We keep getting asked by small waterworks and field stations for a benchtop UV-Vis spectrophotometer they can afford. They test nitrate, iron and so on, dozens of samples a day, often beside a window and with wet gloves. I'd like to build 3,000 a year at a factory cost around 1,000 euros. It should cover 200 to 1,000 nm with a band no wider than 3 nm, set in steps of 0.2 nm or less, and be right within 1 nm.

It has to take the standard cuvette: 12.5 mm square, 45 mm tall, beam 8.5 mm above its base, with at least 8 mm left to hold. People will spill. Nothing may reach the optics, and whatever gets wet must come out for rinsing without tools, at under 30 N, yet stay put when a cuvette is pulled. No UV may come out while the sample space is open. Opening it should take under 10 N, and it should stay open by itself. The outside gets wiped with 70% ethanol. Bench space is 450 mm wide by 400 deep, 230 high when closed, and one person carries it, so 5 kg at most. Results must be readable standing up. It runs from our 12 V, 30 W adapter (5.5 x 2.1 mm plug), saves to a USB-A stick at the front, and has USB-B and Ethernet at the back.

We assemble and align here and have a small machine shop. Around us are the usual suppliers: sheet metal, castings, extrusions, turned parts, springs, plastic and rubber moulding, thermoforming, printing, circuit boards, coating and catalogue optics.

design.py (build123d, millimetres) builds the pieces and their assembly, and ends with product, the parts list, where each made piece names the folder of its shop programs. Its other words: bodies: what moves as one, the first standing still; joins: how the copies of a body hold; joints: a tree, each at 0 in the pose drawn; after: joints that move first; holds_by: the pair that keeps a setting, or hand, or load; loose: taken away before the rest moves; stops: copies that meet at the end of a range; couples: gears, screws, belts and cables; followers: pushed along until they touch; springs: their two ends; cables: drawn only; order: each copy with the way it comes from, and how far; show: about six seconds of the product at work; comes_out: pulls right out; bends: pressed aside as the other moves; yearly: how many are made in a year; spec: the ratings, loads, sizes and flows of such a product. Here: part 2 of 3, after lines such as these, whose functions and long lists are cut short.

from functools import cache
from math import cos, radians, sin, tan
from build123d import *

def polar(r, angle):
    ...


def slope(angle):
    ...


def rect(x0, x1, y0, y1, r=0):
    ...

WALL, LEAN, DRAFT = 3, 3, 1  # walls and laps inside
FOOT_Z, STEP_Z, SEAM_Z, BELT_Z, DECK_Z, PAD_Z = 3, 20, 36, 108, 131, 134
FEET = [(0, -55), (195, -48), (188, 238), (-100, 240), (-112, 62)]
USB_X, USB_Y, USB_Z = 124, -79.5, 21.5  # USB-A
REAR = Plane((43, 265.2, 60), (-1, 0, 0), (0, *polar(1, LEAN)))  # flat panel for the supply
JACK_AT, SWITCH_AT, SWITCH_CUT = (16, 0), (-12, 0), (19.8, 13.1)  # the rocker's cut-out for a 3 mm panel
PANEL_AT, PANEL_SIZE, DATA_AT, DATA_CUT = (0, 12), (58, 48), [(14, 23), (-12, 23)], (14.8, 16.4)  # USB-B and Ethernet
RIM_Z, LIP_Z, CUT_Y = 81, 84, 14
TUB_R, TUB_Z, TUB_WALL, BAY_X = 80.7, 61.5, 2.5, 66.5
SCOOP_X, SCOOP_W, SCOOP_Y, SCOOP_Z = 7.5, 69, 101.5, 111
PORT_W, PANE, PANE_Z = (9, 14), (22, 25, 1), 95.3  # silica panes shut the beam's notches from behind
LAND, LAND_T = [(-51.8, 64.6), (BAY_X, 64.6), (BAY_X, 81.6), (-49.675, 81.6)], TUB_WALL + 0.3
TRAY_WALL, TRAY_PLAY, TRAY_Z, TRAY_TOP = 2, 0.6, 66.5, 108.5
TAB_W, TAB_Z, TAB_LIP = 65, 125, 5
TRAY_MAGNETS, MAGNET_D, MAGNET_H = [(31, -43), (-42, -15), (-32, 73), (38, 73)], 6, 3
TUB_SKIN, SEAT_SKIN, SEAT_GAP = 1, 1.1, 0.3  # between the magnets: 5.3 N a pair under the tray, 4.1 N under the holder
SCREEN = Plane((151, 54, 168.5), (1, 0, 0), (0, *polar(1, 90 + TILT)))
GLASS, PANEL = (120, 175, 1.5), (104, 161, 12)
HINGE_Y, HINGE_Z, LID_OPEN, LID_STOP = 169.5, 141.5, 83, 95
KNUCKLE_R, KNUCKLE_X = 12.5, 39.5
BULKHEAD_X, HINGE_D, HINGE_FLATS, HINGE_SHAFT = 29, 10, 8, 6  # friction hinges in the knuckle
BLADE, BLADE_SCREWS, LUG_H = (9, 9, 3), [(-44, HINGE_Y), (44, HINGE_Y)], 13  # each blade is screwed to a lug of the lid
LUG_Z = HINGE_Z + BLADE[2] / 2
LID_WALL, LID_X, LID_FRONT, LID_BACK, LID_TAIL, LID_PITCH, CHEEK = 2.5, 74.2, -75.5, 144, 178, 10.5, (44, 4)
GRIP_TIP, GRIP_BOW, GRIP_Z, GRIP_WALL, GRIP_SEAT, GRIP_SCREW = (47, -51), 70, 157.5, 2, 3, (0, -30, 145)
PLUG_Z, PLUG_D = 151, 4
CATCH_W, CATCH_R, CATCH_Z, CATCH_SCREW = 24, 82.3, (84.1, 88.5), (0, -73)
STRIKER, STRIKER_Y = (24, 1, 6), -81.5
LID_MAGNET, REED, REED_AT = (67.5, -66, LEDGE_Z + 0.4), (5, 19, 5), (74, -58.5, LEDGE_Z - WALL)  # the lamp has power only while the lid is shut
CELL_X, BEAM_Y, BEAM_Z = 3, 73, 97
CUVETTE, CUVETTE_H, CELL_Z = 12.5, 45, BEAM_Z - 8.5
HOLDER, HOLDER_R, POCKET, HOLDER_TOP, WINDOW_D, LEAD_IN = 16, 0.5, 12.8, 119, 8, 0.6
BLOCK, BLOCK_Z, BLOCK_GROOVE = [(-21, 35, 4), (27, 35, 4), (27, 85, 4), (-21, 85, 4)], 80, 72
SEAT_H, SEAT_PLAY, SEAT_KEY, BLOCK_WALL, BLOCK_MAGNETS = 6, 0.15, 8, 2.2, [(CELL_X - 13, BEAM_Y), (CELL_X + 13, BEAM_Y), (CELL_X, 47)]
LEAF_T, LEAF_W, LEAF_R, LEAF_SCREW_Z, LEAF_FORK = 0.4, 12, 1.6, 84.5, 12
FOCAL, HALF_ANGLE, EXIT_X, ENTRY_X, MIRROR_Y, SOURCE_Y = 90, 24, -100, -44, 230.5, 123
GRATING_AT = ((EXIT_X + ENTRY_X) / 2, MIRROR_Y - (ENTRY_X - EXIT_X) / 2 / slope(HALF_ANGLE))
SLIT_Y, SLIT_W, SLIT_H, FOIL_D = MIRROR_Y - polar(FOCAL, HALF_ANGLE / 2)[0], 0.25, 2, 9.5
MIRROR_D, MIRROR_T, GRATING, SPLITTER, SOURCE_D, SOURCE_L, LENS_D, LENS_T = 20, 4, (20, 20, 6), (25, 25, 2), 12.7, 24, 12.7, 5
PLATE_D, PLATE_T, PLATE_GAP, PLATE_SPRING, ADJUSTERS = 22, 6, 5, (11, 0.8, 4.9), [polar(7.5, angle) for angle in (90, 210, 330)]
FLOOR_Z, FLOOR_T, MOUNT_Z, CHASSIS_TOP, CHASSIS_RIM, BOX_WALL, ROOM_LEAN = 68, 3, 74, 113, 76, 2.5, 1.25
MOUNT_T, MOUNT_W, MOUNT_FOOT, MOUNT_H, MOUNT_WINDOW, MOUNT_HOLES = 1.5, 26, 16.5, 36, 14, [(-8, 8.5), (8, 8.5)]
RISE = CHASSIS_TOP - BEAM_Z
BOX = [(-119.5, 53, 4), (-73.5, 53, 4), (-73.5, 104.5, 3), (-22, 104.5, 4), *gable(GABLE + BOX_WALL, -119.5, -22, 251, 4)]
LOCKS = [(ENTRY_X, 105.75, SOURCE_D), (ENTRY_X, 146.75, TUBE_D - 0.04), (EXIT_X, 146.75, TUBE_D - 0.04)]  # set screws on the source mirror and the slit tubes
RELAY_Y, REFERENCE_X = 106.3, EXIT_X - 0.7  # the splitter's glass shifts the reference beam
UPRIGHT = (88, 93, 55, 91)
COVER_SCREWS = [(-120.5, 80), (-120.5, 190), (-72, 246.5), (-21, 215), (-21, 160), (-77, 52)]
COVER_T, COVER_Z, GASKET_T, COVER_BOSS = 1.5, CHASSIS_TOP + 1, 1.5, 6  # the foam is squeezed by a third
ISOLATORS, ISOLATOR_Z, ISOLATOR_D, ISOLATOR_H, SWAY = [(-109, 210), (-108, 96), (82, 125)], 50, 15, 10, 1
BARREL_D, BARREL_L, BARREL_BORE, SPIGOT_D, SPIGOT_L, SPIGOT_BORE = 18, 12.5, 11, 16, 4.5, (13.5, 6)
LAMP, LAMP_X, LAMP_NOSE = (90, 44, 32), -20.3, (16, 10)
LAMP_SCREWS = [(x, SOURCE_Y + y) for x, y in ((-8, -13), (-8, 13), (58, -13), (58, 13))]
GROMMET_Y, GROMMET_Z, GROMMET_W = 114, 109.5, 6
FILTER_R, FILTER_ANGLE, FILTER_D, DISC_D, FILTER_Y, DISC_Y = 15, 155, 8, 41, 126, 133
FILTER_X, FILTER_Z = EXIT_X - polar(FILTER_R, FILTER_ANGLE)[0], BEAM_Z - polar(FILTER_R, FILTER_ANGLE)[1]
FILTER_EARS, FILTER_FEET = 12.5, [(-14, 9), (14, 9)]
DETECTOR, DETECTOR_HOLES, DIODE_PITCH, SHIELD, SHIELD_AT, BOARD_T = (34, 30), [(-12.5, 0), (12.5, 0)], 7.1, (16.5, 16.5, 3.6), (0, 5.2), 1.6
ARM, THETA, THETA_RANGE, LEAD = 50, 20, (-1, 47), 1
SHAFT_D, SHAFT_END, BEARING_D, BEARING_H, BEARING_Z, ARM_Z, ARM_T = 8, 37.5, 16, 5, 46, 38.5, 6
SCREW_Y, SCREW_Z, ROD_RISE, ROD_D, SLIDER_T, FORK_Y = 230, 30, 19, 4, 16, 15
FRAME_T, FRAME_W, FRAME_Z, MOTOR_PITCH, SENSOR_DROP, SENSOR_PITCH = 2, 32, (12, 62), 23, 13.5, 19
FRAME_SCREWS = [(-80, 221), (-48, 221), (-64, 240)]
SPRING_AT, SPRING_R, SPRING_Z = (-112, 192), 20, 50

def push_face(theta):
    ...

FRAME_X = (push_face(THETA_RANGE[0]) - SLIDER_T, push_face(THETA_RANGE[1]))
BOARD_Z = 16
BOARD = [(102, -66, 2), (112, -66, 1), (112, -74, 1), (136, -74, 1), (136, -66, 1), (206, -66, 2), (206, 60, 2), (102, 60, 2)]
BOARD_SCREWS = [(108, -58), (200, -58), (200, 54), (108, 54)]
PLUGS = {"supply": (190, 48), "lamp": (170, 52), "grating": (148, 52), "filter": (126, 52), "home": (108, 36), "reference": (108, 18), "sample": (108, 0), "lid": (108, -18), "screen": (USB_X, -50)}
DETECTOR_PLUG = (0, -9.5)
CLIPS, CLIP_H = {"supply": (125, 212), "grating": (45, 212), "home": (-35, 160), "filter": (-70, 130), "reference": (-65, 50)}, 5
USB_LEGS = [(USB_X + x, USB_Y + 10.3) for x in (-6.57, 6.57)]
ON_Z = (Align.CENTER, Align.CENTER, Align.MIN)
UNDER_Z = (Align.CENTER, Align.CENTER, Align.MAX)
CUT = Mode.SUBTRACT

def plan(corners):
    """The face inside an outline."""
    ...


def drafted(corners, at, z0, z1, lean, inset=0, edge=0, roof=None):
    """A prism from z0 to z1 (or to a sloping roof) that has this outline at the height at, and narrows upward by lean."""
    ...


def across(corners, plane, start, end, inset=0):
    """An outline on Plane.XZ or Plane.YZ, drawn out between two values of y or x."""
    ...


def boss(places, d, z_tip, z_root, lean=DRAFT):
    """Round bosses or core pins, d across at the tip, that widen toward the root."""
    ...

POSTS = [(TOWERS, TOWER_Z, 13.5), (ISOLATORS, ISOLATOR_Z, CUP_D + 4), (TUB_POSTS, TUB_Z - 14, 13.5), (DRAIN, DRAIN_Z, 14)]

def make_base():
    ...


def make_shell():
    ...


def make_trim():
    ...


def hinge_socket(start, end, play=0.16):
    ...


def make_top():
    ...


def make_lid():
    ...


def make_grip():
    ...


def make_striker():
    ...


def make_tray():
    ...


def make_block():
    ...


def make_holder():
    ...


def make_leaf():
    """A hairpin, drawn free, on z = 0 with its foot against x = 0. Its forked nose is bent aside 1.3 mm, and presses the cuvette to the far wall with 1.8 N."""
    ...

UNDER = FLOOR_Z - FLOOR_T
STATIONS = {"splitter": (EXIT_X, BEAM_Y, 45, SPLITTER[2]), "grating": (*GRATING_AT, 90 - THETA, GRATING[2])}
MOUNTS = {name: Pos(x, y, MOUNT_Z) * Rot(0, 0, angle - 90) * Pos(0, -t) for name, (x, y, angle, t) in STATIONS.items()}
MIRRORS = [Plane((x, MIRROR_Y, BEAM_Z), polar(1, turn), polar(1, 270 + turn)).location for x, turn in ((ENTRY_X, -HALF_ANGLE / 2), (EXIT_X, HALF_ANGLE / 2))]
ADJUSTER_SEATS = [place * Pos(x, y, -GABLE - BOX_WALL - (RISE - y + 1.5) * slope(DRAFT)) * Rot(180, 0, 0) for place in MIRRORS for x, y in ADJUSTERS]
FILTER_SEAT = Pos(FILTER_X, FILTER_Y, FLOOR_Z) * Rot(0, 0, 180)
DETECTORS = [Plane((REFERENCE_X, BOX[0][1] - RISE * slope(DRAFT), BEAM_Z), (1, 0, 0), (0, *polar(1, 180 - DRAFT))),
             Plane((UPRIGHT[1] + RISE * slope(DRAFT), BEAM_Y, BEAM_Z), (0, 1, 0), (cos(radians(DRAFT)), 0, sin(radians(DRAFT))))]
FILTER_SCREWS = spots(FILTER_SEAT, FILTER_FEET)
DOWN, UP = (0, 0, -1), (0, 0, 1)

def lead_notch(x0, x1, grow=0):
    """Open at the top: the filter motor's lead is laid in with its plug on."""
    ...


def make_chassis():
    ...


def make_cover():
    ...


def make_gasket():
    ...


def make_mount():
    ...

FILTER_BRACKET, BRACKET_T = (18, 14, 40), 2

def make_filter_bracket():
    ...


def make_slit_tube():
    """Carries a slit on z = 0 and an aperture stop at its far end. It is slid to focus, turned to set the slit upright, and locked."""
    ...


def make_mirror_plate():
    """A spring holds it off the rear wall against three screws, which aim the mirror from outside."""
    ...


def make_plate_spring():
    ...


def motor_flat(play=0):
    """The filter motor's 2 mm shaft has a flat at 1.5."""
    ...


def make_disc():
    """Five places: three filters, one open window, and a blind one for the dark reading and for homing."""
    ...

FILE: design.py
def make_barrel():
    """Its shoulder, on z = 0, seats on the chassis; the lens lies in the far end."""
    with BuildPart() as part:
        Cylinder(BARREL_D / 2, BARREL_L, align=ON_Z)
        Cylinder(SPIGOT_D / 2 - 0.02, SPIGOT_L, align=UNDER_Z)
        chamfer([part.edges().filter_by(GeomType.CIRCLE).sort_by(Axis.Z)[k] for k in (0, -1)], 0.4)
        Hole(BARREL_BORE / 2)
        with Locations((0, 0, -SPIGOT_L)):
            Cylinder(SPIGOT_BORE[0] / 2, SPIGOT_BORE[1], align=ON_Z, mode=CUT)
        with Locations((0, 0, BARREL_L)):
            Cylinder(LENS_D / 2 + 0.03, LENS_T, align=UNDER_Z, mode=CUT)
    return part.part


# ---------------------------------------------------------------- sine drive
HEAD_D, HEAD_T, COLLAR_D, FLAT, SEAT_D = 24, 4, 10, 3.5, SHAFT_D - 0.02
HEAD_HOLES = [(x, y - STATIONS["grating"][3]) for x, y in MOUNT_HOLES]


def make_shaft():
    with BuildPart() as part:
        with BuildSketch(Plane.XZ):
            r, head = SEAT_D / 2, MOUNT_Z - HEAD_T
            Polygon((0, SHAFT_END), (r - 0.5, SHAFT_END), (r, SHAFT_END + 0.5), (r, FLOOR_Z + 1), (COLLAR_D / 2, FLOOR_Z + 1), (COLLAR_D / 2, head), (HEAD_D / 2, head), (HEAD_D / 2, MOUNT_Z), (0, MOUNT_Z), align=None)
        revolve(axis=Axis.Z)
        add(drafted(rect(-5, 5, -5, -FLAT), 0, SHAFT_END, ARM_Z + ARM_T - 0.5, 0), mode=CUT)
        add(boss(HEAD_HOLES, 3, head, MOUNT_Z, 0), mode=CUT)  # M3
    return part.part


ARM_HUB, ARM_TIP, PRESS = 11, 5, 0.03
ARM_HOLES = [(0, SHAFT_D), (SPRING_R, 3), (ARM, ROD_D - PRESS)]


def make_arm():
    with BuildPart() as part:
        with BuildSketch():
            Circle(ARM_HUB)
            with Locations((0, ARM)):
                Circle(ARM_TIP)
            lean = (ARM_HUB - ARM_TIP) / ARM
            side = (1 - lean**2) ** 0.5
            Polygon(*[(way * r * side, y + r * lean) for way, r, y in ((1, ARM_HUB, 0), (1, ARM_TIP, ARM), (-1, ARM_TIP, ARM), (-1, ARM_HUB, 0))], align=None)
        extrude(amount=ARM_T)
        for y, d in ARM_HOLES:
            with Locations((0, y)):
                Hole(d / 2)
        with Locations(Plane.XZ), Locations((0, ARM_T / 2)):
            Cylinder(1.5, ARM_HUB, align=ON_Z, mode=CUT)  # M3
    return part.part


SLIDER = [(-35, -6, 2), (-1, -6, 2.6), (-1, -16), (1, -16), (1, -6, 2.6), (6, -6, 2), (6, 24, 2), (-6, 24, 2), (-6, 6, 3), (-35, 6, 2)]
FIN_STEP, FORK = (-9, 4), rect(-ROD_D / 2 - 0.05, ROD_D / 2 + 0.05, FORK_Y, 30, 1.8)


def make_slider():
    """Nut of the lead screw: its face on z = 0 pushes the arm's pin, and its fin breaks the home switch's beam. The fork on the rod only keeps it from turning."""
    with BuildPart() as part:
        extrude(plan(SLIDER), SLIDER_T, dir=DOWN)
        add(drafted(rect(-5, 5, -20, FIN_STEP[0]), 0, -SLIDER_T, FIN_STEP[1] - SLIDER_T, 0), mode=CUT)  # clears the switch's base
        Hole(6 / 2)  # M6
        add(drafted(FORK, 0, -SLIDER_T, 0, 0), mode=CUT)
    return part.part


# Side (0 left, 1 right), y and z from the lead screw, size, kind
FRAME_HOLES = [(0, y, -SENSOR_DROP, 3.4, "cut") for y in (-SENSOR_PITCH / 2, SENSOR_PITCH / 2)] + [(0, 0, ROD_RISE, ROD_D + 0.02, "ream"), (1, 0, ROD_RISE, ROD_D - PRESS, "ream")] \
    + [(1, 0, 0, 22.2, "cut")] + [(1, y * MOTOR_PITCH / 2, z * MOTOR_PITCH / 2, 2.9, "cut") for y in (-1, 1) for z in (-1, 1)]


def make_frame():
    (x0, x1), (z0, z1), t = FRAME_X, FRAME_Z, FRAME_T
    with BuildPart() as part:
        add(across([(x0 - t, z0), (x0, z0), (x0, z1 - t, t), (x1, z1 - t, t), (x1, z0), (x1 + t, z0), (x1 + t, z1, 2 * t), (x0 - t, z1, 2 * t)], Plane.XZ, SCREW_Y - FRAME_W / 2, SCREW_Y + FRAME_W / 2))
        add(boss(FRAME_SCREWS, 3.4, z1 - t, z1, 0), mode=CUT)
        for side, y, z, d, _ in FRAME_HOLES:
            with Locations(Plane.YZ.offset(FRAME_X[side])), Locations((SCREW_Y + y, SCREW_Z + z)):
                Cylinder(d / 2, 2 * t, mode=CUT)
    return part.part


def make_spring(length):
    with BuildPart() as part:
        Cylinder(2.5, length, align=ON_Z)
        Hole(2)
    return part.part


# ---------------------------------------------------------------- boards
def make_board():
    with BuildPart() as part:
        extrude(plan(BOARD), BOARD_T, dir=UP)
        for places, d in ((BOARD_SCREWS, 3.2), (USB_LEGS, 2.3)):
            with Locations(places):
                Hole(d / 2)
    return part.part


def make_detector_board():
    with BuildPart() as part:
        with BuildSketch():
            RectangleRounded(*DETECTOR, 1.5)
            with Locations(DETECTOR_HOLES):
                Circle(1.6, mode=CUT)
            with GridLocations(DIODE_PITCH, 0, 2, 1):
                Circle(0.55, mode=CUT)
        extrude(amount=BOARD_T)
    return part.part


# ---------------------------------------------------------------- bought parts
def turned(*steps, bore=0):
    """A round part from (diameter, z from, z to)."""
    with BuildPart() as part:
        for d, z0, z1 in steps:
            with Locations((0, 0, z0)):
                Cylinder(d / 2, z1 - z0, align=ON_Z)
        if bore:
            Hole(bore / 2)
    return part.part


def make_screw(d, length, head_d, head_h, socket=0, tip=0):
    """Pan or button head with a hexagon socket or a cross recess; tip: the point of a tapping screw."""
    with BuildPart() as part:
        with BuildSketch(Plane.XZ):
            end = tip or 0.12 * d
            Polygon((0, -length), (0.1 * d if tip else d / 2 - end, -length), (d / 2, end - length), (d / 2, 0), (head_d / 2, 0), (head_d / 2, head_h), (0, head_h), align=None)
        revolve(axis=Axis.Z)
        fillet(part.edges().filter_by(GeomType.CIRCLE).sort_by(Axis.Z)[-1], 0.2 if head_h == d else 0.55 * head_h)
        with BuildSketch(Plane.XY.offset(head_h)):
            if socket:
                RegularPolygon(socket / 2, 6, major_radius=False)
            else:
                Rectangle(0.8 * d, 0.2 * d)
                Rectangle(0.2 * d, 0.8 * d)
        extrude(amount=-0.6 * head_h, mode=CUT)
    return part.part


def make_nut(d, flats, height):
    with BuildPart() as part:
        with BuildSketch():
            RegularPolygon(flats / 2, 6, major_radius=False)
            Circle(d / 2, mode=CUT)
        extrude(amount=height)
    return part.part


def snap_arms(width):
    """Of a part that snaps into a cut-out of this width in the rear panel."""
    side = [(width / 2 - 0.05, 0), (width / 2 - 0.05, -WALL - 0.1), (width / 2 + 0.4, -WALL - 0.1), (width / 2 - 0.4, -8)]
    return across([*[(-x, z) for x, z in side], *side[::-1]], Plane.XZ, -3, 3)


def make_coupler(mouth):
    w, h = DATA_CUT
    with BuildPart() as part:
        Box(w - 0.4, h - 0.5, 28, align=UNDER_Z)
        Box(w + 2, h + 2, 1.5, align=ON_Z)
        add(snap_arms(w))
        Box(*mouth, 20, mode=CUT)
    return part.part


def make_switch():
    with BuildPart() as part:
        Box(19, 12.7, 11, align=UNDER_Z)
        Box(21, 15, 2, align=ON_Z)
        add(across([(-8.3, 2), (8.3, 2), (8.3, 5), (-8.3, 3)], Plane.XZ, -5, 5))
        add(snap_arms(SWITCH_CUT[0]))
        with Locations((-3.5, 0, -11), (3.5, 0, -11)):
            Box(0.8, 4.8, 6, align=UNDER_Z)
    return part.part


def make_screen():
    with BuildPart() as part:
        Box(*GLASS, align=UNDER_Z)
        with Locations((0, 0, -GLASS[2])):
            Box(*PANEL, align=UNDER_Z)
    return part.part


def make_usb():
    """USB-A socket: mouth 12.5 x 5.1 on y = 0."""
    with BuildPart() as part:
        add([across(rect(-w / 2, w / 2, -h / 2, h / 2, 0.8), Plane.XZ, 0, depth) for w, h, depth in ((13.1, 5.7, 14), (14.6, 7, 0.8))])
        add(across(rect(-6.25, 6.25, -2.55, 2.55), Plane.XZ, 0, 9), mode=CUT)
        add(across(rect(-5.5, 5.5, 0.1, 1.9), Plane.XZ, 0.6, 9))
        add(across(rect(-6, 6, BOARD_Z + BOARD_T - USB_Z, -2.7), Plane.XZ, 7, 14))
        add(boss([(x - USB_X, y - USB_Y) for x, y in USB_LEGS], 2.1, BOARD_Z - USB_Z - 1, -2.6, 0))
    return part.part


def make_cuvette():
    with BuildPart() as part:
        Box(CUVETTE, CUVETTE, CUVETTE_H, align=ON_Z)
        chamfer(part.faces().sort_by(Axis.Z)[0].edges(), 0.4)
        with Locations((0, 0, 1.25)):
            Box(10, 10, CUVETTE_H, align=ON_Z, mode=CUT)
    return part.part


def make_hinge_body():
    with BuildPart() as part:
        add(hinge_socket(BULKHEAD_X - 0.3, KNUCKLE_X - 0.3, 0))
        add(Rot(0, 90) * turned((13, BULKHEAD_X - 1.8, BULKHEAD_X - 0.3)))
        add(Rot(0, 90) * turned((HINGE_SHAFT + 0.04, BULKHEAD_X, KNUCKLE_X)), mode=CUT)
    return part.part


def make_hinge_shaft():
    with BuildPart() as part:
        add(Rot(0, 90) * turned((HINGE_SHAFT, BULKHEAD_X, KNUCKLE_X)))
        with Locations((KNUCKLE_X, 0)):
            Box(*BLADE, align=(Align.MIN, Align.CENTER, Align.CENTER))
        with Locations((BLADE_SCREWS[1][0], 0)):
            Hole(4 / 2)
    return part.part


def make_catch():
    """A bar magnet with a pole shoe at each end: the striker's edge bridges both."""
    x, (z0, z1) = CATCH_W / 2, CATCH_Z
    y = -(CATCH_R**2 - x**2) ** 0.5
    with BuildPart() as part:
        add(drafted([(-x, y, 0, CATCH_R), (x, y), (x, -76), (-x, -76)], 0, z0, z1, 0))
        add([drafted(rect(*sides), 0, z0, z0 + 0.6, 0) for sides in ((-x, x, -80.3, -70), (-3, 3, -90, -70))], mode=CUT)
        add(drafted(rect(1 - x, x - 1, -79, -77), 0, z0, z0 + 1.2, 0), mode=CUT)
        add(drafted(rect(-3.5, 3.5, -79, CATCH_SCREW[1] + 3.5, 2.5), 0, z1 - 1, z1, 0))
        add(boss([CATCH_SCREW], 2.4, z0, z1, 0), mode=CUT)
    return part.part


def make_mirror():
    """The middle of its face lies on z = 0."""
    with BuildPart() as part:
        with BuildSketch(Plane.XZ):
            with BuildLine():
                r, sag = MIRROR_D / 2, MIRROR_D**2 / 16 / FOCAL
                Polyline((0, 0), (0, -MIRROR_T), (r, -MIRROR_T), (r, sag))
                TangentArc((0, 0), (r, sag), tangent=(1, 0))
            make_face()
        revolve(axis=Axis.Z)
    return part.part


def make_source_mirror():
    """Sliding its shank moves the arc's image across the slit, turning it moves the image along it. Its face is drawn flat"""
    with BuildPart() as part:
        add(Rot(-90, 0) * turned((SOURCE_D, -SOURCE_L, SOURCE_D)))
        split(bisect_by=Plane((0, 0, 0), z_dir=(1, 1, 0)), keep=Keep.BOTTOM)
        with Locations((0, -SOURCE_L)):
            Box(SOURCE_D + 1, 3, 1.2, mode=CUT)
    return part.part


def make_slit():
    with BuildPart() as part:
        Cylinder(FOIL_D / 2, 0.1, align=UNDER_Z)
        Box(SLIT_W, SLIT_H, 1, mode=CUT)
    return part.part


def make_plate(size):
    with BuildPart() as part:
        Box(*size, align=ON_Z)
    return part.part


def make_shield():
    with BuildPart() as part:
        Box(*SHIELD, align=ON_Z)
        offset(amount=-0.2, openings=part.faces().sort_by(Axis.Z)[0])
    return part.part


def make_grommet():
    x0, x1 = BOX[0][0] - 0.2, BOX[0][0] + BOX_WALL + 0.2
    with BuildPart() as part:
        add([lead_notch(x0, x1), lead_notch(x0 - 1.5, x0, 1.5), lead_notch(x1, x1 + 1.5, 1.5)])
        with Locations(Plane.YZ.offset(x0)), Locations((GROMMET_Y, GROMMET_Z)):
            Cylinder(1.5, 12, mode=CUT)
    return part.part


def make_lens(focal):
    """Plano-convex, fused silica, with the flat face on z = 0."""
    radius = 0.46 * focal
    sag = radius - (radius**2 - LENS_D**2 / 4) ** 0.5
    with BuildPart() as part:
        with BuildSketch(Plane.XZ):
            with BuildLine():
                Polyline((0, 2 + sag), (0, 0), (LENS_D / 2, 0), (LENS_D / 2, 2))
                TangentArc((0, 2 + sag), (LENS_D / 2, 2), tangent=(1, 0))
            make_face()
        revolve(axis=Axis.Z)
    return part.part


def make_lamp():
    with BuildPart() as part:
        Box(*LAMP, align=(Align.MIN, Align.CENTER, Align.CENTER))
        add(Rot(0, -90) * turned((LAMP_NOSE[0], 0, LAMP_NOSE[1])))
        add(boss([(x - LAMP_X, y - SOURCE_Y) for x, y in LAMP_SCREWS], 3, 6 - LAMP[2] / 2, -LAMP[2] / 2, 0), mode=CUT)
    return part.part


def make_motor():
    """NEMA 11."""
    with BuildPart() as part:
        Box(28, 28, 32, align=UNDER_Z)
        chamfer(part.edges().filter_by(Axis.Z), 1.2)
        Cylinder(11, 1.8, align=ON_Z)
        with GridLocations(MOTOR_PITCH, MOTOR_PITCH, 2, 2):
            Cylinder(1.25, 4.5, align=UNDER_Z, mode=CUT)
        add(turned((6.04, -28, 2)), mode=CUT)
    return part.part


def make_filter_motor():
    with BuildPart() as part:
        add(turned((20, -15, 0), (6, 0, 1.5)))
        with BuildSketch():
            SlotCenterToCenter(2 * FILTER_EARS, 6, rotation=90)
            with GridLocations(0, 2 * FILTER_EARS, 1, 2):
                Circle(1.15, mode=CUT)
        extrude(amount=-0.8)
        add(turned((2.04, -12, 2)), mode=CUT)
    return part.part


def make_filter_rotor():
    with BuildPart() as part:
        add(turned((2, -12, 3)))
        extrude(Pos(0, 0, 3) * motor_flat(), DISC_Y + 2.5 - FILTER_Y - 3)
    return part.part


def make_sensor():
    with BuildPart() as part:
        Box(24.5, 6.3, 3, align=ON_Z)
        with GridLocations(7.6, 0, 2, 1):
            Box(4.4, 6.3, 10, align=ON_Z)
        with GridLocations(SENSOR_PITCH, 0, 2, 1):
            Hole(1.6)
    return part.part


def make_photodiode():
    with BuildPart() as part:
        add(turned((13.9, -0.5, 0), (12.3, -5, 0)))
        with GridLocations(DIODE_PITCH, 0, 2, 1):
            Cylinder(0.25, BOARD_T + 1, align=ON_Z)
    return part.part


def make_clip():
    with BuildPart() as part:
        Box(12, 12, 1, align=ON_Z)
        add(across(rect(-3.5, 3.5, 0.5, CLIP_H + 3.5, 2), Plane.YZ, -3, 3))
        add(Pos(0, 0, CLIP_H) * Rot(0, 90) * turned((4.5, -3, 3)), mode=CUT)
    return part.part


def make_isolator():
    with BuildPart() as part:
        add(turned((ISOLATOR_D, 0, ISOLATOR_H), (4, ISOLATOR_H, ISOLATOR_H + 8)))
        Cylinder(2, 6, align=ON_Z, mode=CUT)
    return part.part


# ---------------------------------------------------------------- places
OPENED = Pos(0, HINGE_Y, HINGE_Z) * Rot(-LID_OPEN, 0, 0) * Pos(0, -HINGE_Y, -HINGE_Z)
HINGES = [Pos(0, HINGE_Y, HINGE_Z) * Rot(0, 0, turn) for turn in (0, 180)]
FLIP = Rot(180, 0, 0)
ON_MOUNT = Plane((0, 0, BEAM_Z - MOUNT_Z), (-1, 0, 0), (0, 1, 0)).location
SLITS = [Plane((x, SLIT_Y, BEAM_Z), (-1, 0, 0), (0, 1, 0)).location for x in (ENTRY_X, EXIT_X)]
SHOULDER = (RISE + BARREL_D / 2) * slope(DRAFT)
BARRELS = [Pos(x, BEAM_Y, BEAM_Z) * Rot(0, turn, 0) for x, turn in ((BOX[1][0] + SHOULDER, 90), (UPRIGHT[0] - SHOULDER, -90))]
PANES = [Pos((Vector(a) + Vector(b)) / 2) * Rot(0, 0, Vector(1, 0).get_signed_angle(Vector(b) - Vector(a), Vector(0, 0, 1))) * Pos(0, -LAND_T - (PANE_Z - TUB_Z) * slope(DRAFT), PANE_Z) * Rot(90 + DRAFT, 0, 0)
         for a, b in ((LAND[3], LAND[0]), (LAND[1], LAND[2]))]
TURNED = Pos(*GRATING_AT) * Rot(0, 0, -THETA)
FILTER_FACE = Plane((FILTER_X, FILTER_Y, FILTER_Z), (-1, 0, 0), (0, 1, 0)).location
FILTER_TURNED = FILTER_FACE * Rot(0, 0, 180 - FILTER_ANGLE)
DISC = FILTER_TURNED * Pos(0, 0, DISC_Y - FILTER_Y)
MOTOR_FACE = Plane((FRAME_X[1] + FRAME_T, SCREW_Y, SCREW_Z), (0, -1, 0), (-1, 0, 0)).location
SENSOR_FACE = Plane.YZ.location * Pos(SCREW_Y, SCREW_Z - SENSOR_DROP, FRAME_X[0])
BEARINGS = [Pos(*GRATING_AT, FLOOR_Z + 1) * FLIP, Pos(*GRATING_AT, BEARING_Z - 1)]
SPRING_ENDS = Vector(*SPRING_AT, SPRING_Z), (TURNED * Pos(0, SPRING_R, SPRING_Z)).position
SPRING_WAY = (SPRING_ENDS[1] - SPRING_ENDS[0]).normalized()
SPRING_L = round((SPRING_ENDS[1] - SPRING_ENDS[0]).length - 2, 1)

if __name__ == "__main__":
    m3x6, m3x8, m3x12, m3x20 = (make_screw(3, length, 5.7, 1.65, 2) for length in (6, 8, 12, 20))
    tapping_22, tapping_29, tapping_35 = make_screw(2.2, 6.5, 4.2, 1.8, tip=1.8), make_screw(2.9, 9.5, 5.5, 2.4, tip=2.3), make_screw(3.5, 13, 6.6, 2.9, tip=2.8)
    magnet, mount, barrel, set_screw = turned((MAGNET_D, 0, MAGNET_H)), make_mount(), make_barrel(), turned((3, -6, 0))
    glass_filter, spring_post = turned((FILTER_D, 1, 2.5)), turned((3, 0, 10.5), (2, 10.5, 12.5), (3, 12.5, 14))
    seat_top = TRAY_Z + SEAT_H
    assembly = Compound(children=[
        Pos() * make_base(),  # Base-1
        *[Pos(*p, FOOT_Z) * turned((16, -FOOT_Z, 0)) for p in FEET],  # Foot
        Pos() * make_shell(),  # Shell-1
        Pos() * make_trim(),  # Trim-1
        Pos(0, STRIKER_Y + STRIKER[1] / 2, LIP_Z - STRIKER[2] / 2) * Rot(90, 0, 0) * make_striker(),  # Striker-1
        REAR.location * Pos(*JACK_AT) * turned((6.5, -13, -8), (8, -8, 0), (10, 0, 2), bore=5.6),  # Supply jack-1
        REAR.location * Pos(*JACK_AT, -WALL - 4) * make_nut(8, 13, 4),  # Jack nut-1
        REAR.location * Pos(*SWITCH_AT) * make_switch(),  # Power switch-1
        REAR.location * Pos(*DATA_AT[0]) * make_coupler((8.5, 7.8)),  # USB-B coupler-1
        REAR.location * Pos(*DATA_AT[1]) * make_coupler((11.9, 8.3)),  # Ethernet coupler-1
        *[place * make_plate(PANE) for place in PANES],  # Beam window
        Pos() * make_top(),  # Top-1
        SCREEN.location * make_screen(),  # Touchscreen-1
        Pos(*REED_AT) * FLIP * make_plate(REED),  # Lid switch-1
        *[Pos(*p, z - WALL) * FLIP * tapping_35 for places, z, _ in (POSTS[0], POSTS[2]) for p in places],  # Housing screw
        *[place * make_hinge_body() for place in HINGES],  # Hinge body
        *[OPENED * place * make_hinge_shaft() for place in HINGES],  # Hinge shaft
        OPENED * make_lid(),  # Lid-1
        *[OPENED * Pos(*p, LUG_Z - BLADE[2]) * FLIP * tapping_35 for p in BLADE_SCREWS],  # Hinge screw
        OPENED * make_grip(),  # Grip-1
        OPENED * Pos(*GRIP_SCREW) * FLIP * tapping_29,  # Grip screw-1
        OPENED * Pos(0, LID_BACK - LID_WALL, PLUG_Z) * Rot(90, 0, 0) * turned((7, 0, 1), (PLUG_D, -2.7, 0), (5, -4, -2.7)),  # Plug-1
        OPENED * make_catch(),  # Magnetic catch-1
        OPENED * Pos(*CATCH_SCREW, CATCH_Z[1] - 1) * FLIP * tapping_22,  # Catch screw-1
        Pos() * make_tray(),  # Tray-1
        *[Pos(*p, z) * magnet for z in (TUB_Z - TUB_SKIN - MAGNET_H, TUB_Z) for p in TRAY_MAGNETS],  # Magnet
        *[Pos(*p, z) * magnet for z in (seat_top - SEAT_SKIN - MAGNET_H, seat_top + SEAT_GAP) for p in BLOCK_MAGNETS],  # Magnet
        OPENED * Pos(*LID_MAGNET) * magnet,  # Magnet-15
        Pos() * make_block(),  # Holder base-1
        Pos(CELL_X, BEAM_Y, BLOCK_Z) * make_holder(),  # Cell holder-1
        Pos(CELL_X - HOLDER / 2, BEAM_Y, BLOCK_Z) * make_leaf(),  # Leaf spring-1
        Pos(CELL_X - HOLDER / 2 - LEAF_T, BEAM_Y, LEAF_SCREW_Z) * Rot(0, -90, 0) * make_screw(2.2, 9.5, 4.2, 1.8, tip=1.8),  # Leaf screw-1
        Pos(CELL_X + (POCKET - CUVETTE) / 2, BEAM_Y, CELL_Z) * make_cuvette(),  # Cuvette-1
        Pos(0, 0, BOARD_Z) * make_board(),  # Control board-1
        Pos(USB_X, USB_Y, USB_Z) * make_usb(),  # USB socket-1
        *[Pos(*p, BOARD_Z + BOARD_T) * tapping_29 for p in BOARD_SCREWS],  # Board screw
        *[Pos(*p, FOOT_Z + WALL) * make_clip() for p in CLIPS.values()],  # Cable clip
        Pos() * make_chassis(),  # Chassis-1
        *[Pos(*p, ISOLATOR_Z) * make_isolator() for p in ISOLATORS],  # Isolator
        *[Pos(*p, ISOLATOR_Z - WALL) * FLIP * make_screw(4, 8, 7.6, 2.2, 2.5) for p in ISOLATORS],  # Isolator screw
        Pos(LAMP_X, SOURCE_Y, BEAM_Z) * make_lamp(),  # Flash lamp-1
        Pos(LAMP_X, SOURCE_Y, BEAM_Z) * Rot(0, -90) * turned((22, 0, 2), bore=LAMP_NOSE[0]),  # Lamp seal-1
        *[Pos(*p, UNDER) * FLIP * m3x20 for p in LAMP_SCREWS],  # Lamp screw
        *[place * mount for place in MOUNTS.values()],  # Optic mount
        *[place * Pos(*p, MOUNT_T) * m3x6 for place in MOUNTS.values() for p in MOUNT_HOLES],  # Mount screw
        Pos(ENTRY_X, SOURCE_Y, BEAM_Z) * make_source_mirror(),  # Source mirror-1
        *[place * make_mirror() for place in MIRRORS],  # Concave mirror
        *[place * Pos(0, 0, -MIRROR_T - PLATE_T) * make_mirror_plate() for place in MIRRORS],  # Mirror plate
        *[place * Pos(0, 0, -MIRROR_T - PLATE_T) * FLIP * make_plate_spring() for place in MIRRORS],  # Mirror spring
        *[seat * m3x12 for seat in ADJUSTER_SEATS],  # Aiming screw, thread lock
        MOUNTS["splitter"] * ON_MOUNT * make_plate(SPLITTER),  # Beam splitter-1
        MOUNTS["grating"] * ON_MOUNT * make_plate(GRATING),  # Grating-1
        *[place * make_slit_tube() for place in SLITS],  # Slit tube
        *[place * make_slit() for place in SLITS],  # Slit
        *[Pos(x, y, BEAM_Z + d / 2 + 6) * set_screw for x, y, d in LOCKS],  # Set screw, thread lock
        Pos(EXIT_X, RELAY_Y, BEAM_Z) * Rot(90, 0, 0) * make_lens(40),  # Relay lens-1
        *[place * barrel for place in BARRELS],  # Lens barrel
        BARRELS[0] * Pos(0, 0, BARREL_L - LENS_T) * make_lens(75),  # Sample lens-1
        BARRELS[1] * Pos(0, 0, BARREL_L - LENS_T) * make_lens(20),  # Detector lens-1
        *[plane.location * make_detector_board() for plane in DETECTORS],  # Detector board
        *[plane.location * make_photodiode() for plane in DETECTORS],
        *[plane.location * Pos(*SHIELD_AT, BOARD_T) * make_shield() for plane in DETECTORS],  # Shield can
        *[plane.location * Pos(*p, BOARD_T) * m3x6 for plane in DETECTORS for p in DETECTOR_HOLES],  # Detector screw
        FILTER_SEAT * make_filter_bracket(),  # Filter bracket-1
        *[Pos(*p, FLOOR_Z + BRACKET_T) * m3x6 for p in FILTER_SCREWS],  # Bracket screw
        FILTER_FACE * make_filter_motor(),  # Filter motor-1
        FILTER_TURNED * make_filter_rotor(),  # Filter motor shaft-1
        *[FILTER_FACE * Pos(0, way * FILTER_EARS, -0.8) * FLIP * make_screw(2, 3, 3.8, 2, 1.5) for way in (-1, 1)],  # Filter motor screw
        DISC * make_disc(),  # Filter disc-1
        *[DISC * Pos(*polar(FILTER_R, 72 * k)) * glass_filter for k in range(3)],  # Order filter
        Pos() * make_grommet(),  # Grommet-1
        Pos(0, 0, COVER_Z - GASKET_T) * make_gasket(),  # Light seal-1
        Pos(0, 0, COVER_Z) * make_cover(),  # Optics cover-1
        *[Pos(*p, COVER_Z + COVER_T) * m3x6 for p in COVER_SCREWS],  # Cover screw
        *[place * turned((18, 0, 1), (BEARING_D, 1, BEARING_H), bore=10.66) for place in BEARINGS],  # Bearing outer ring
        *[place * turned((10.6, 0, BEARING_H), bore=SHAFT_D) for place in BEARINGS],  # Bearing inner ring
        TURNED * make_shaft(),  # Grating shaft-1
        TURNED * Pos(0, 0, ARM_Z + ARM_T) * turned((10.4, 0, 0.5), bore=8.1),  # Wave washer-1
        TURNED * Pos(0, 0, ARM_Z) * make_arm(),  # Sine arm-1
        TURNED * Pos(0, -FLAT - 6, ARM_Z + ARM_T / 2) * Rot(90, 0, 0) * set_screw,  # Set screw, thread lock-4
        TURNED * Pos(0, ARM, ARM_Z + ARM_T - 20) * turned((ROD_D, 0, 20)),  # Arm pin-1
        TURNED * Pos(0, SPRING_R, ARM_Z) * spring_post,  # Spring post-1
        Pos(*SPRING_AT, SPRING_Z + 11.5) * FLIP * spring_post,  # Spring post-2
        Plane(SPRING_ENDS[0] + SPRING_WAY, z_dir=SPRING_WAY).location * make_spring(SPRING_L),  # Return spring-1
        Pos() * make_frame(),  # Drive frame-1
        *[Pos(*p, FRAME_Z[1] - FRAME_T) * FLIP * m3x8 for p in FRAME_SCREWS],  # Frame screw
        MOTOR_FACE * make_motor(),  # Grating motor-1
        MOTOR_FACE * turned((6, -28, 54)),  # Lead screw-1
        *[MOTOR_FACE * place * Pos(0, 0, FRAME_T) * make_screw(2.5, 5, 4.5, 2.5, 2) for place in GridLocations(MOTOR_PITCH, MOTOR_PITCH, 2, 2)],  # Motor screw, thread lock
        MOTOR_FACE * Pos(0, ROD_RISE, -1) * turned((ROD_D, 0, 60)),  # Guide rod-1
        Plane.YZ.location * Pos(SCREW_Y, SCREW_Z, push_face(THETA)) * make_slider(),  # Slider-1
        SENSOR_FACE * make_sensor(),  # Home switch-1
        *[SENSOR_FACE * Pos(way * SENSOR_PITCH / 2, 0, 3) * m3x8 for way in (-1, 1)],  # Switch screw
        *[SENSOR_FACE * Pos(way * SENSOR_PITCH / 2, 0, -FRAME_T) * FLIP * make_nut(3, 5.5, 2.4) for way in (-1, 1)],  # Switch nut
    ])


def copies(name, *span):
    """copies("Foot", 5) or copies("Magnet", 3, 4): the copies' names."""
    return [f"{name}-{k}" for k in range(span[0] if span[1:] else 1, span[-1] + 1)]


def put(what, way=None, travel=30):
    step = {"put": [what] if isinstance(what, str) else what}
    return step | ({} if way is None else {"path": way} if isinstance(way, list) else {"from": list(way), "travel": travel})


def group(name, *steps):
    return {"group": name, "steps": list(steps)}


def made(folder, material, finish, **more):
    return {"folder": folder, "material": material, "finish": finish, **more}


def bought(name, material, finish, grams, **more):
    return {"bought": name, "material": material, "finish": finish, "grams": grams, **more}


def thread(male, d, pitch, start, end):
    return {"male": male, "d": d, "pitch": pitch, "from": list(start), "to": list(end)}


def point(place, *at):
    return list((place * Pos(*at)).position)


def clipped(name, dy=0):
    x, y = CLIPS[name]
    return [((x + dx, y + dy, FOOT_Z + WALL + CLIP_H), LEFT) for dx in (4, -4)]


def harness(plug, *route, d=3):
    """A cable from its plug on the control board."""
    return {"d": d, "finish": "black rubber", "through": [["frame", [*PLUGS[plug], BOARD_Z + BOARD_T + 5], UP], *[["frame", list(at), list(heading)] for at, heading in route]]}


LEFT, RIGHT, FRONT, BACK = (-1, 0, 0), (1, 0, 0), (0, -1, 0), (0, 1, 0)
HINGE = "friction hinge insert 10 mm, 0.45 Nm"
BEARING = "flanged ball bearing F688ZZ 8x16x5"
MOTOR = "stepper motor NEMA 11, 12 V 3 W, 200 steps, with M6x1 lead screw"
FILTER_MOTOR = "can-stack stepper motor 20 mm, 12 V 1 W, 18 degrees"
SLIDE = [push_face(theta) - push_face(THETA) for theta in THETA_RANGE]
LID_HAND = point(OPENED, 0, -73, GRIP_Z - GRIP_WALL)
LID_DRAG = [["Hinge body-1", "Hinge shaft-1"], ["Hinge body-2", "Hinge shaft-2"], "friction in the bought hinges, 0.45 Nm each", "the bought catch, 3 N"]
CELL_HAND = [CELL_X, BEAM_Y, CELL_Z + CUVETTE_H - 3]
TAB_HAND = [SCOOP_X + 20, 90, TAB_Z - TRAY_WALL / 2]
HOLDER_AWAY = 345
CELL_DRAG = [["Leaf spring-1", "Cuvette-1"], ["Cell holder-1", "Cuvette-1"]]
JACK_PIN, SWITCH_PINS = point(REAR.location, JACK_AT[0], 3, -13), [point(REAR.location, SWITCH_AT[0] + x, 0, -17) for x in (3.5, -3.5)]
DETECTOR_LEADS = [point(plane.location, DETECTOR_PLUG[0], DETECTOR_PLUG[1] - 3, BOARD_T + 2.5) for plane in DETECTORS]

product = {
    "name": "Benchtop UV-Vis spectrophotometer",
    "yearly": 3000,
    "pieces": {
        "Base": made("base", "PC-ABS", "#1d2124 plastic"),
        "Shell": made("shell", "PC-ABS", "#ecebe3 plastic"),
        "Trim": made("trim", "ABS", "#5f9fd8 plastic"),
        "Top": made("top", "PC-ABS", "#454c54 plastic"),
        "Lid": made("lid", "PC-ABS", "#3f464d plastic"),
        "Grip": made("grip", "ABS", "#4a94d6 plastic"),
        "Striker": made("striker", "steel DC01", "white paint"),
        "Tray": made("tray", "PC-ABS", "#30373c plastic"),
        "Holder base": made("holder_base", "PC-ABS", "#30373c plastic"),
        "Cell holder": made("cell_holder", "aluminium 6063-T6", "black anodised"),
        "Leaf spring": made("leaf_spring", "stainless spring steel 301", "blackened steel", flexible=True),
        "Chassis": made("chassis", "aluminium A380", "black paint"),
        "Optics cover": made("optics_cover", "aluminium 5052-H32", "black anodised"),
        "Light seal": made("light_seal", "foam", "black foam"),
        "Optic mount": made("optic_mount", "aluminium 5052-H32", "black anodised"),
        "Slit tube": made("slit_tube", "aluminium 6061-T6", "black anodised"),
        "Mirror plate": made("mirror_plate", "aluminium 5052-H32", "black anodised"),
        "Mirror spring": made("mirror_spring", "stainless steel 304", "stainless steel"),
        "Lens barrel": made("lens_barrel", "aluminium 6061-T6", "black anodised"),
        "Filter bracket": made("filter_bracket", "steel DC01", "blackened steel"),
        "Filter disc": made("filter_disc", "ABS", "black plastic"),
        "Grating shaft": made("grating_shaft", "stainless steel 303", "stainless steel"),
        "Sine arm": made("sine_arm", "aluminium 5052-H32", "aluminium"),
        "Slider": made("slider", "acetal (POM)", "black plastic", threads=[thread(False, 6, LEAD, (0, 0, 0), (0, 0, -SLIDER_T))]),

        "Drive frame": made("drive_frame", "steel DC01", "zinc steel"),
        "Return spring": made("return_spring", "stainless steel 304", "stainless steel"),
        "Control board": made("control_board", "FR4", "green"),
        "Detector board": made("detector_board", "FR4", "green"),
        "Touchscreen": bought("7 inch 800 x 1280 touch display with computer, 5 V 4 W", "glass", "#10181d plastic", 330),
        "USB socket": bought("USB-A socket, right angle, through-hole", "steel", "chrome", 2, inside="black plastic"),
        "Supply jack": {"bought": "JACK 5.5x2.1"},
        "Jack nut": {"bought": "ISO4035 M8x1"},
        "Power switch": bought("snap-in rocker switch 19 x 13, 3 A", "PA6", "black plastic", 4),
        "USB-B coupler": bought("snap-in panel coupler USB-B, keystone size", "ABS", "black plastic", 8),
        "Ethernet coupler": bought("snap-in panel coupler RJ45, keystone size", "ABS", "black plastic", 8),
        "Lid switch": bought("reed switch 19 x 5 x 5 with leads, normally open, 10 W", "ABS", "black plastic", 2),
        "Hinge body": bought(HINGE, "zinc", "blackened steel", 5),
        "Hinge shaft": bought(HINGE, "steel", "blackened steel", 4),
        "Magnetic catch": bought("magnetic catch 24 x 6, 3 N", "steel", "nickel", 4),
        "Magnet": {"bought": "MAGNET 6x3"},
        "Foot": {"bought": "FOOT 16x3"},
        "Cuvette": bought("cuvette 12.5 x 12.5 x 45, 10 mm path", "quartz glass", "clear", 6, prop=True),
        "Flash lamp": bought("xenon flash lamp module with supply and trigger, 12 V 5 W", "aluminium", "aluminium", 170,
                             threads=[thread(False, 3, 0.5, (x - LAMP_X, y - SOURCE_Y, -LAMP[2] / 2), (x - LAMP_X, y - SOURCE_Y, 6 - LAMP[2] / 2)) for x, y in LAMP_SCREWS]),
        "Lamp seal": bought("self-adhesive silicone sponge washer 16 x 22 x 2", "foam", "black foam", 0.2),
        "Source mirror": bought("off-axis ellipsoidal mirror, 90 degrees, f 10, UV aluminium, on a 12.7 mm shank", "aluminium", "chrome", 8),
        "Slit": bought("precision air slit 0.25 x 2 mm, on a 9.5 mm foil", "stainless steel", "blackened steel", 0.06),
        "Concave mirror": bought("concave mirror 20 mm, f 90, UV aluminium", "glass", "chrome", 3),
        "Grating": bought("plane grating 20 x 20 x 6, 1200 lines a mm", "glass", "chrome", 6),
        "Beam splitter": bought("polka-dot beam splitter 25 x 25 x 2, fused silica, 70% reflected", "quartz glass", "clear", 3),
        "Relay lens": bought("fused silica lens 12.7 mm, f 40", "quartz glass", "clear", 1),
        "Sample lens": bought("fused silica lens 12.7 mm, f 75", "quartz glass", "clear", 1),
        "Detector lens": bought("fused silica lens 12.7 mm, f 20", "quartz glass", "clear", 1),
        "Order filter": bought("long-pass glass filter 8 mm (set: 320, 530, 780 nm)", "glass", "clear", 0.2),
        "Beam window": bought("fused silica window 22 x 25 x 1", "quartz glass", "clear", 1.2),
        "Photodiode": bought("silicon photodiode 5.8 x 5.8, TO-8 with quartz window, 190 to 1100 nm", "steel", "nickel", 2),
        "Shield can": bought("board shield can 16.5 x 16.5 x 3.6, tinned steel", "steel", "nickel", 0.8),
        "Grating motor": bought(MOTOR, "steel", "blackened steel", 110, threads=[thread(False, 2.5, 0.45, p.position, p.position - (0, 0, 4.5)) for p in GridLocations(MOTOR_PITCH, MOTOR_PITCH, 2, 2)]),
        "Lead screw": bought(MOTOR, "stainless steel", "stainless steel", 20, threads=[thread(True, 6, LEAD, (0, 0, 0), (0, 0, 54))]),
        "Filter motor": bought(FILTER_MOTOR, "steel", "zinc steel", 22),
        "Filter motor shaft": bought(FILTER_MOTOR, "stainless steel", "stainless steel", 0.5),
        "Home switch": bought("slotted optical switch 3.2 mm with leads, 5 V", "PC", "black plastic", 2),
        "Bearing outer ring": bought(BEARING, "steel", "steel", 3),
        "Bearing inner ring": bought(BEARING, "steel", "steel", 1),
        "Wave washer": bought("wave spring washer 8.1 x 10.4, 1 mm free, for bearing preload", "spring steel", "steel", 0.1),
        "Spring post": bought("grooved spring anchor pin 3 x 14", "steel", "steel", 1),
        "Isolator": bought("vibration mount 15 x 10, M4 male and female, 70 Shore A", "rubber", "black rubber", 6,
                           threads=[thread(True, 4, 0.7, (0, 0, ISOLATOR_H), (0, 0, ISOLATOR_H + 8)), thread(False, 4, 0.7, (0, 0, 0), (0, 0, 6))]),
        "Plug": bought("blanking plug for a 4 mm hole", "rubber", "black rubber", 0.1),
        "Cable clip": bought("self-adhesive cable clip 12 x 12", "PA6", "white plastic", 0.4),
        "Grommet": bought("split edge grommet 3 x 6 for a 3 mm wall", "rubber", "black rubber", 0.3),
        "Arm pin": {"bought": "ISO2338 4x20"},
        "Guide rod": {"bought": "ISO2338 4x60"},
        "Set screw, thread lock": {"bought": "ISO4026 M3x6"},
        "Housing screw": {"bought": "TAPPING 3.5x13"},
        "Board screw": {"bought": "TAPPING 2.9x9.5"},
        "Grip screw": {"bought": "TAPPING 2.9x9.5", "finish": "blackened steel"},
        "Catch screw": {"bought": "TAPPING 2.2x6.5"},
        "Leaf screw": {"bought": "TAPPING 2.2x9.5", "material": "stainless steel 316", "finish": "stainless steel"},
        "Hinge screw": {"bought": "TAPPING 3.5x13", "finish": "blackened steel"},
        "Aiming screw, thread lock": {"bought": "ISO7380 M3x12"},
        "Isolator screw": {"bought": "ISO7380 M4x8"},
        "Lamp screw": {"bought": "ISO7380 M3x20"},
        "Frame screw": {"bought": "ISO7380 M3x8"},
        "Switch screw": {"bought": "ISO7380 M3x8"},
        "Switch nut": {"bought": "ISO4032 M3"},
        "Motor screw, thread lock": {"bought": "ISO4762 M2.5x5"},
        "Filter motor screw": {"bought": "ISO4762 M2x3"},
        **{f"{name} screw": {"bought": "ISO7380 M3x6"} for name in ("Mount", "Detector", "Bracket", "Cover")}},
    "bodies": {
        "frame": ["Base-1"],
        "lid": ["Lid-1", "Plug-1", "Grip-1", "Grip screw-1", "Magnetic catch-1", "Catch screw-1", "Magnet-15", *copies("Hinge shaft", 2), *copies("Hinge screw", 2)],
        "tray": ["Tray-1", *copies("Magnet", 5, 11)],
        "holder": ["Holder base-1", "Cell holder-1", "Leaf spring-1", "Leaf screw-1", *copies("Magnet", 12, 14)],
        "cuvette": ["Cuvette-1"],
        "lead screw": ["Lead screw-1"],
        "slider": ["Slider-1"],
        "grating": ["Grating shaft-1", "Grating-1", "Optic mount-2", *copies("Mount screw", 3, 4), *copies("Bearing inner ring", 2), "Wave washer-1", "Sine arm-1", "Set screw, thread lock-4", "Arm pin-1", "Spring post-1"],
        "filter disc": ["Filter disc-1", "Filter motor shaft-1", *copies("Order filter", 3)]},
    "joins": [
        *[[a, "Base-1", "glue"] for a in copies("Foot", 5) + copies("Cable clip", 5)],
        *[[a, b, "glue"] for a, b in [("Trim-1", "Shell-1"), ("Striker-1", "Shell-1"), ("Touchscreen-1", "Top-1"), ("Lid switch-1", "Top-1"), ("Light seal-1", "Optics cover-1"), ("Lamp seal-1", "Flash lamp-1"), ("Sample lens-1", "Lens barrel-1"), ("Detector lens-1", "Lens barrel-2")]],
        *[[a, b, "glue"] for a, b in zip(copies("Magnet", 15), ["Shell-1"] * 4 + ["Tray-1"] * 7 + ["Holder base-1"] * 3 + ["Lid-1"])],
        *[[a, b, "glue"] for a, b in zip(["Beam splitter-1", "Grating-1"], copies("Optic mount", 2))],
        *[[a, "Chassis-1", "glue"] for a in [*copies("Lens barrel", 2), "Relay lens-1"]],
        *[[a, "Shell-1", "glue"] for a in copies("Beam window", 2)],  # a bead of clear silicone
        *[[f"{a}-{k}", f"{b}-{k}", "glue"] for a, b in (("Slit", "Slit tube"), ("Concave mirror", "Mirror plate")) for k in (1, 2)],
        *[[a, "Filter disc-1", "glue"] for a in copies("Order filter", 3)],
        *[[a, "Top-1", "glue"] for a in copies("Hinge body", 2)],
        *[[a, "Chassis-1", "press"] for a in [*copies("Bearing outer ring", 2), "Spring post-2"]],
        *[[a, "Grating shaft-1", "glue"] for a in copies("Bearing inner ring", 2)],  # bonded under the wave washer's preload
        ["Arm pin-1", "Sine arm-1", "press"], ["Spring post-1", "Sine arm-1", "press"], ["Guide rod-1", "Drive frame-1", "press"], ["Filter disc-1", "Filter motor shaft-1", "glue"],
        *[[a, "Shell-1", "snap"] for a in ("Power switch-1", "USB-B coupler-1", "Ethernet coupler-1")], ["USB socket-1", "Control board-1", "solder"],
        *[[f"{a}-{k}", f"Detector board-{k}", "solder"] for a in ("Photodiode", "Shield can") for k in (1, 2)]],
    "joints": [
        {"name": "lid", "type": "hinge", "on": "frame", "moves": "lid", "at": [0, HINGE_Y, HINGE_Z], "axis": LEFT, "range": [-LID_OPEN, LID_STOP - LID_OPEN], "holds_by": ["Hinge body-1", "Hinge shaft-1"]},
        {"name": "tray", "type": "slide", "on": "frame", "moves": "tray", "at": [0, 0, TUB_Z], "axis": UP, "range": [0, 70], "comes_out": True},
        {"name": "holder", "type": "slide", "on": "tray", "moves": "holder", "at": [CELL_X, 52, TRAY_Z], "axis": UP, "range": [0, HOLDER_AWAY], "loose": True, "after": {"lid": LID_STOP - LID_OPEN}},
        {"name": "cuvette", "type": "slide", "on": "holder", "moves": "cuvette", "at": [CELL_X, BEAM_Y, CELL_Z], "axis": UP, "range": [0, 45], "loose": True},
        {"name": "scan", "type": "hinge", "on": "frame", "moves": "lead screw", "at": [FRAME_X[1], SCREW_Y, SCREW_Z], "axis": LEFT, "range": [s * 360 / LEAD for s in SLIDE]},
        {"name": "slider", "type": "slide", "on": "frame", "moves": "slider", "at": [push_face(THETA), SCREW_Y, SCREW_Z + ROD_RISE], "axis": RIGHT, "range": SLIDE},
        {"name": "grating", "type": "hinge", "on": "frame", "moves": "grating", "at": [*GRATING_AT, FLOOR_Z], "axis": DOWN, "range": [theta - THETA for theta in THETA_RANGE]},
        {"name": "filter", "type": "hinge", "on": "frame", "moves": "filter disc", "at": [FILTER_X, FILTER_Y, FILTER_Z], "axis": BACK}],
    "stops": [{"joint": "lid", "at": at, "between": ["Lid-1", "Top-1"]} for at in (-LID_OPEN, LID_STOP - LID_OPEN)] + [{"joint": "slider", "at": at, "between": ["Slider-1", "Drive frame-1"]} for at in SLIDE],
    "couples": [{"follows": "slider", "drive": "scan", "ratio": LEAD / 360, "between": ["Slider-1", "Lead screw-1"]}],
    "followers": [{"joint": "grating", "between": ["Arm pin-1", "Slider-1"], "toward": -1}],
    "bends": [["Leaf spring-1", "Cuvette-1"]],
    "springs": [{"copy": "Return spring-1", "from": ["frame", list(SPRING_ENDS[0] + SPRING_WAY)], "to": ["grating", list(SPRING_ENDS[1] - SPRING_WAY)]}],
    "cables": [
        {"d": 1.6, "finish": "red plastic", "through": [["frame", JACK_PIN, FRONT], ["frame", [39, 238, 60], RIGHT], ["frame", SWITCH_PINS[0], BACK]]},
        harness("supply", ((170, 130, 40), BACK), *clipped("supply", 0.9), ((80, 218, 50), (-1, 0.3, 1)), (SWITCH_PINS[1], BACK), d=1.6),
        harness("supply", ((166, 130, 44), BACK), *clipped("supply", -0.9), ((60, 212, 46), (-1, 0.3, 0.5)), (point(REAR.location, JACK_AT[0], -3, -13), BACK), d=1.6),
        harness("lamp", ((130, 110, 85), (-1, 1, 1)), ((LAMP_X + LAMP[0], SOURCE_Y, BEAM_Z), LEFT)),
        harness("grating", ((125, 130, 40), BACK), ((75, 200, 24), (-1, 0.5, -0.3)), *clipped("grating"), (point(MOTOR_FACE, 0, 10, -32), LEFT)),
        harness("filter", ((108, 125, 44), BACK), ((60, 150, 36), LEFT), *clipped("filter"), ((-110, 122, 36), (-1, -0.2, 1)), ((-126, GROMMET_Y, 95), UP), ((BOX[0][0] - 2, GROMMET_Y, GROMMET_Z), RIGHT),
                ((BOX[0][0] + 5, GROMMET_Y, GROMMET_Z), RIGHT), ((-108, GROMMET_Y, 88), DOWN), ((FILTER_X - 8, FILTER_Y - 9, FILTER_Z - 6), (1, 0, 1))),
        harness("home", ((102, 130, 28), BACK), ((50, 158, 24), LEFT), *clipped("home"), ((-75, 185, 18), (-0.5, 1, 0)), (point(SENSOR_FACE, -6, 0, 6), BACK), d=2),
        harness("reference", ((60, 25, 38), LEFT), ((0, 38, 24), (-1, 0.2, -0.2)), *clipped("reference"), ((-92, 50, 40), (-0.3, 0, 1)), ((-98, 48.5, 62), UP), (DETECTOR_LEADS[0], UP)),
        harness("sample", ((104, 40, 50), BACK), (DETECTOR_LEADS[1], UP)),
        harness("lid", ((88, -28, 90), (-0.3, 0, 1)), ((REED_AT[0], REED_AT[1] + REED[1] / 2, REED_AT[2] - REED[2] / 2), FRONT), d=2),
        harness("screen", (point(SCREEN.location, 25, -60, -GLASS[2] - PANEL[2]), SCREEN.z_dir), d=4),
        *[{"d": 4, "finish": "black rubber", "through": [["frame", point(REAR.location, *at, -28), FRONT], ["frame", [130 + at[0], 180 + at[0], 95], (1, -0.6, 0.3)],
                                                       ["frame", point(SCREEN.location, at[0], 60, -GLASS[2] - PANEL[2]), list(SCREEN.z_dir)]]} for at in DATA_AT]],
    "spec": {
        "size": [385, 355, None], "volts": 12, "watts": 18,
        "mates": [["Cell holder-1", "cuvette holder"], ["Cuvette-1", "cuvette"]], "wetted": ["Cuvette-1"], "meets": ["water", "ethanol"], "range_c": [5, 35],
        "work": [{"drive": "scan", "by": "motor", "out": "grating", "travel": 45, "newtons": 20, "rated": 60}],
        "acts": [
            {"act": "open the lid", "joint": "lid", "from": -LID_OPEN, "to": 0, "grip": "Grip-1", "at": LID_HAND, "hold": "Base-1", "by": LID_DRAG,
             "curve": [[-LID_OPEN, 7.9], [-LID_OPEN + 2, 4.9], [-40, 4.5], [0, 3.7]], "source": "worked"},
            {"act": "insert the cuvette", "joint": "cuvette", "from": 45, "to": 0, "grip": "Cuvette-1", "at": CELL_HAND, "hold": "Base-1", "by": CELL_DRAG,
             "curve": [[45, 0], [26, 0], [22, 1.6], [20, 1.1], [0, 1.1]], "source": "worked"},
            {"act": "close the lid", "joint": "lid", "from": 0, "to": -LID_OPEN, "grip": "Grip-1", "at": LID_HAND, "hold": "Base-1", "by": LID_DRAG,
             "curve": [[0, 3.7], [-40, 2.9], [-LID_OPEN + 2, 2.6], [-LID_OPEN, -0.4]], "source": "worked"},
            {"act": "remove the cuvette", "joint": "cuvette", "from": 0, "to": 45, "grip": "Cuvette-1", "at": CELL_HAND, "hold": "Base-1", "by": CELL_DRAG,
             "curve": [[0, 1.2], [21, 1.2], [26, 0.1], [45, 0.1]], "source": "worked"},
            {"act": "change the holder", "joint": "holder", "from": 0, "to": 65, "grip": "Holder base-1", "at": [CELL_X, 52, BLOCK_Z - 5], "hold": "Tray-1", "by": copies("Magnet", 9, 14),
             "curve": [[0, 12.6], [2, 4.7], [6, 1.2], [15, 0.4], [65, 0.3]], "source": "worked"},
            {"act": "lift out the tray", "joint": "tray", "from": 0, "to": 70, "grip": "Tray-1", "at": TAB_HAND, "hold": "Base-1", "by": copies("Magnet", 8),  # by the lip of its rear tab, lifted level
             "curve": [[0, 22.6], [2, 8.5], [6, 2.7], [15, 1.5], [70, 1.4]], "source": "worked"}]},
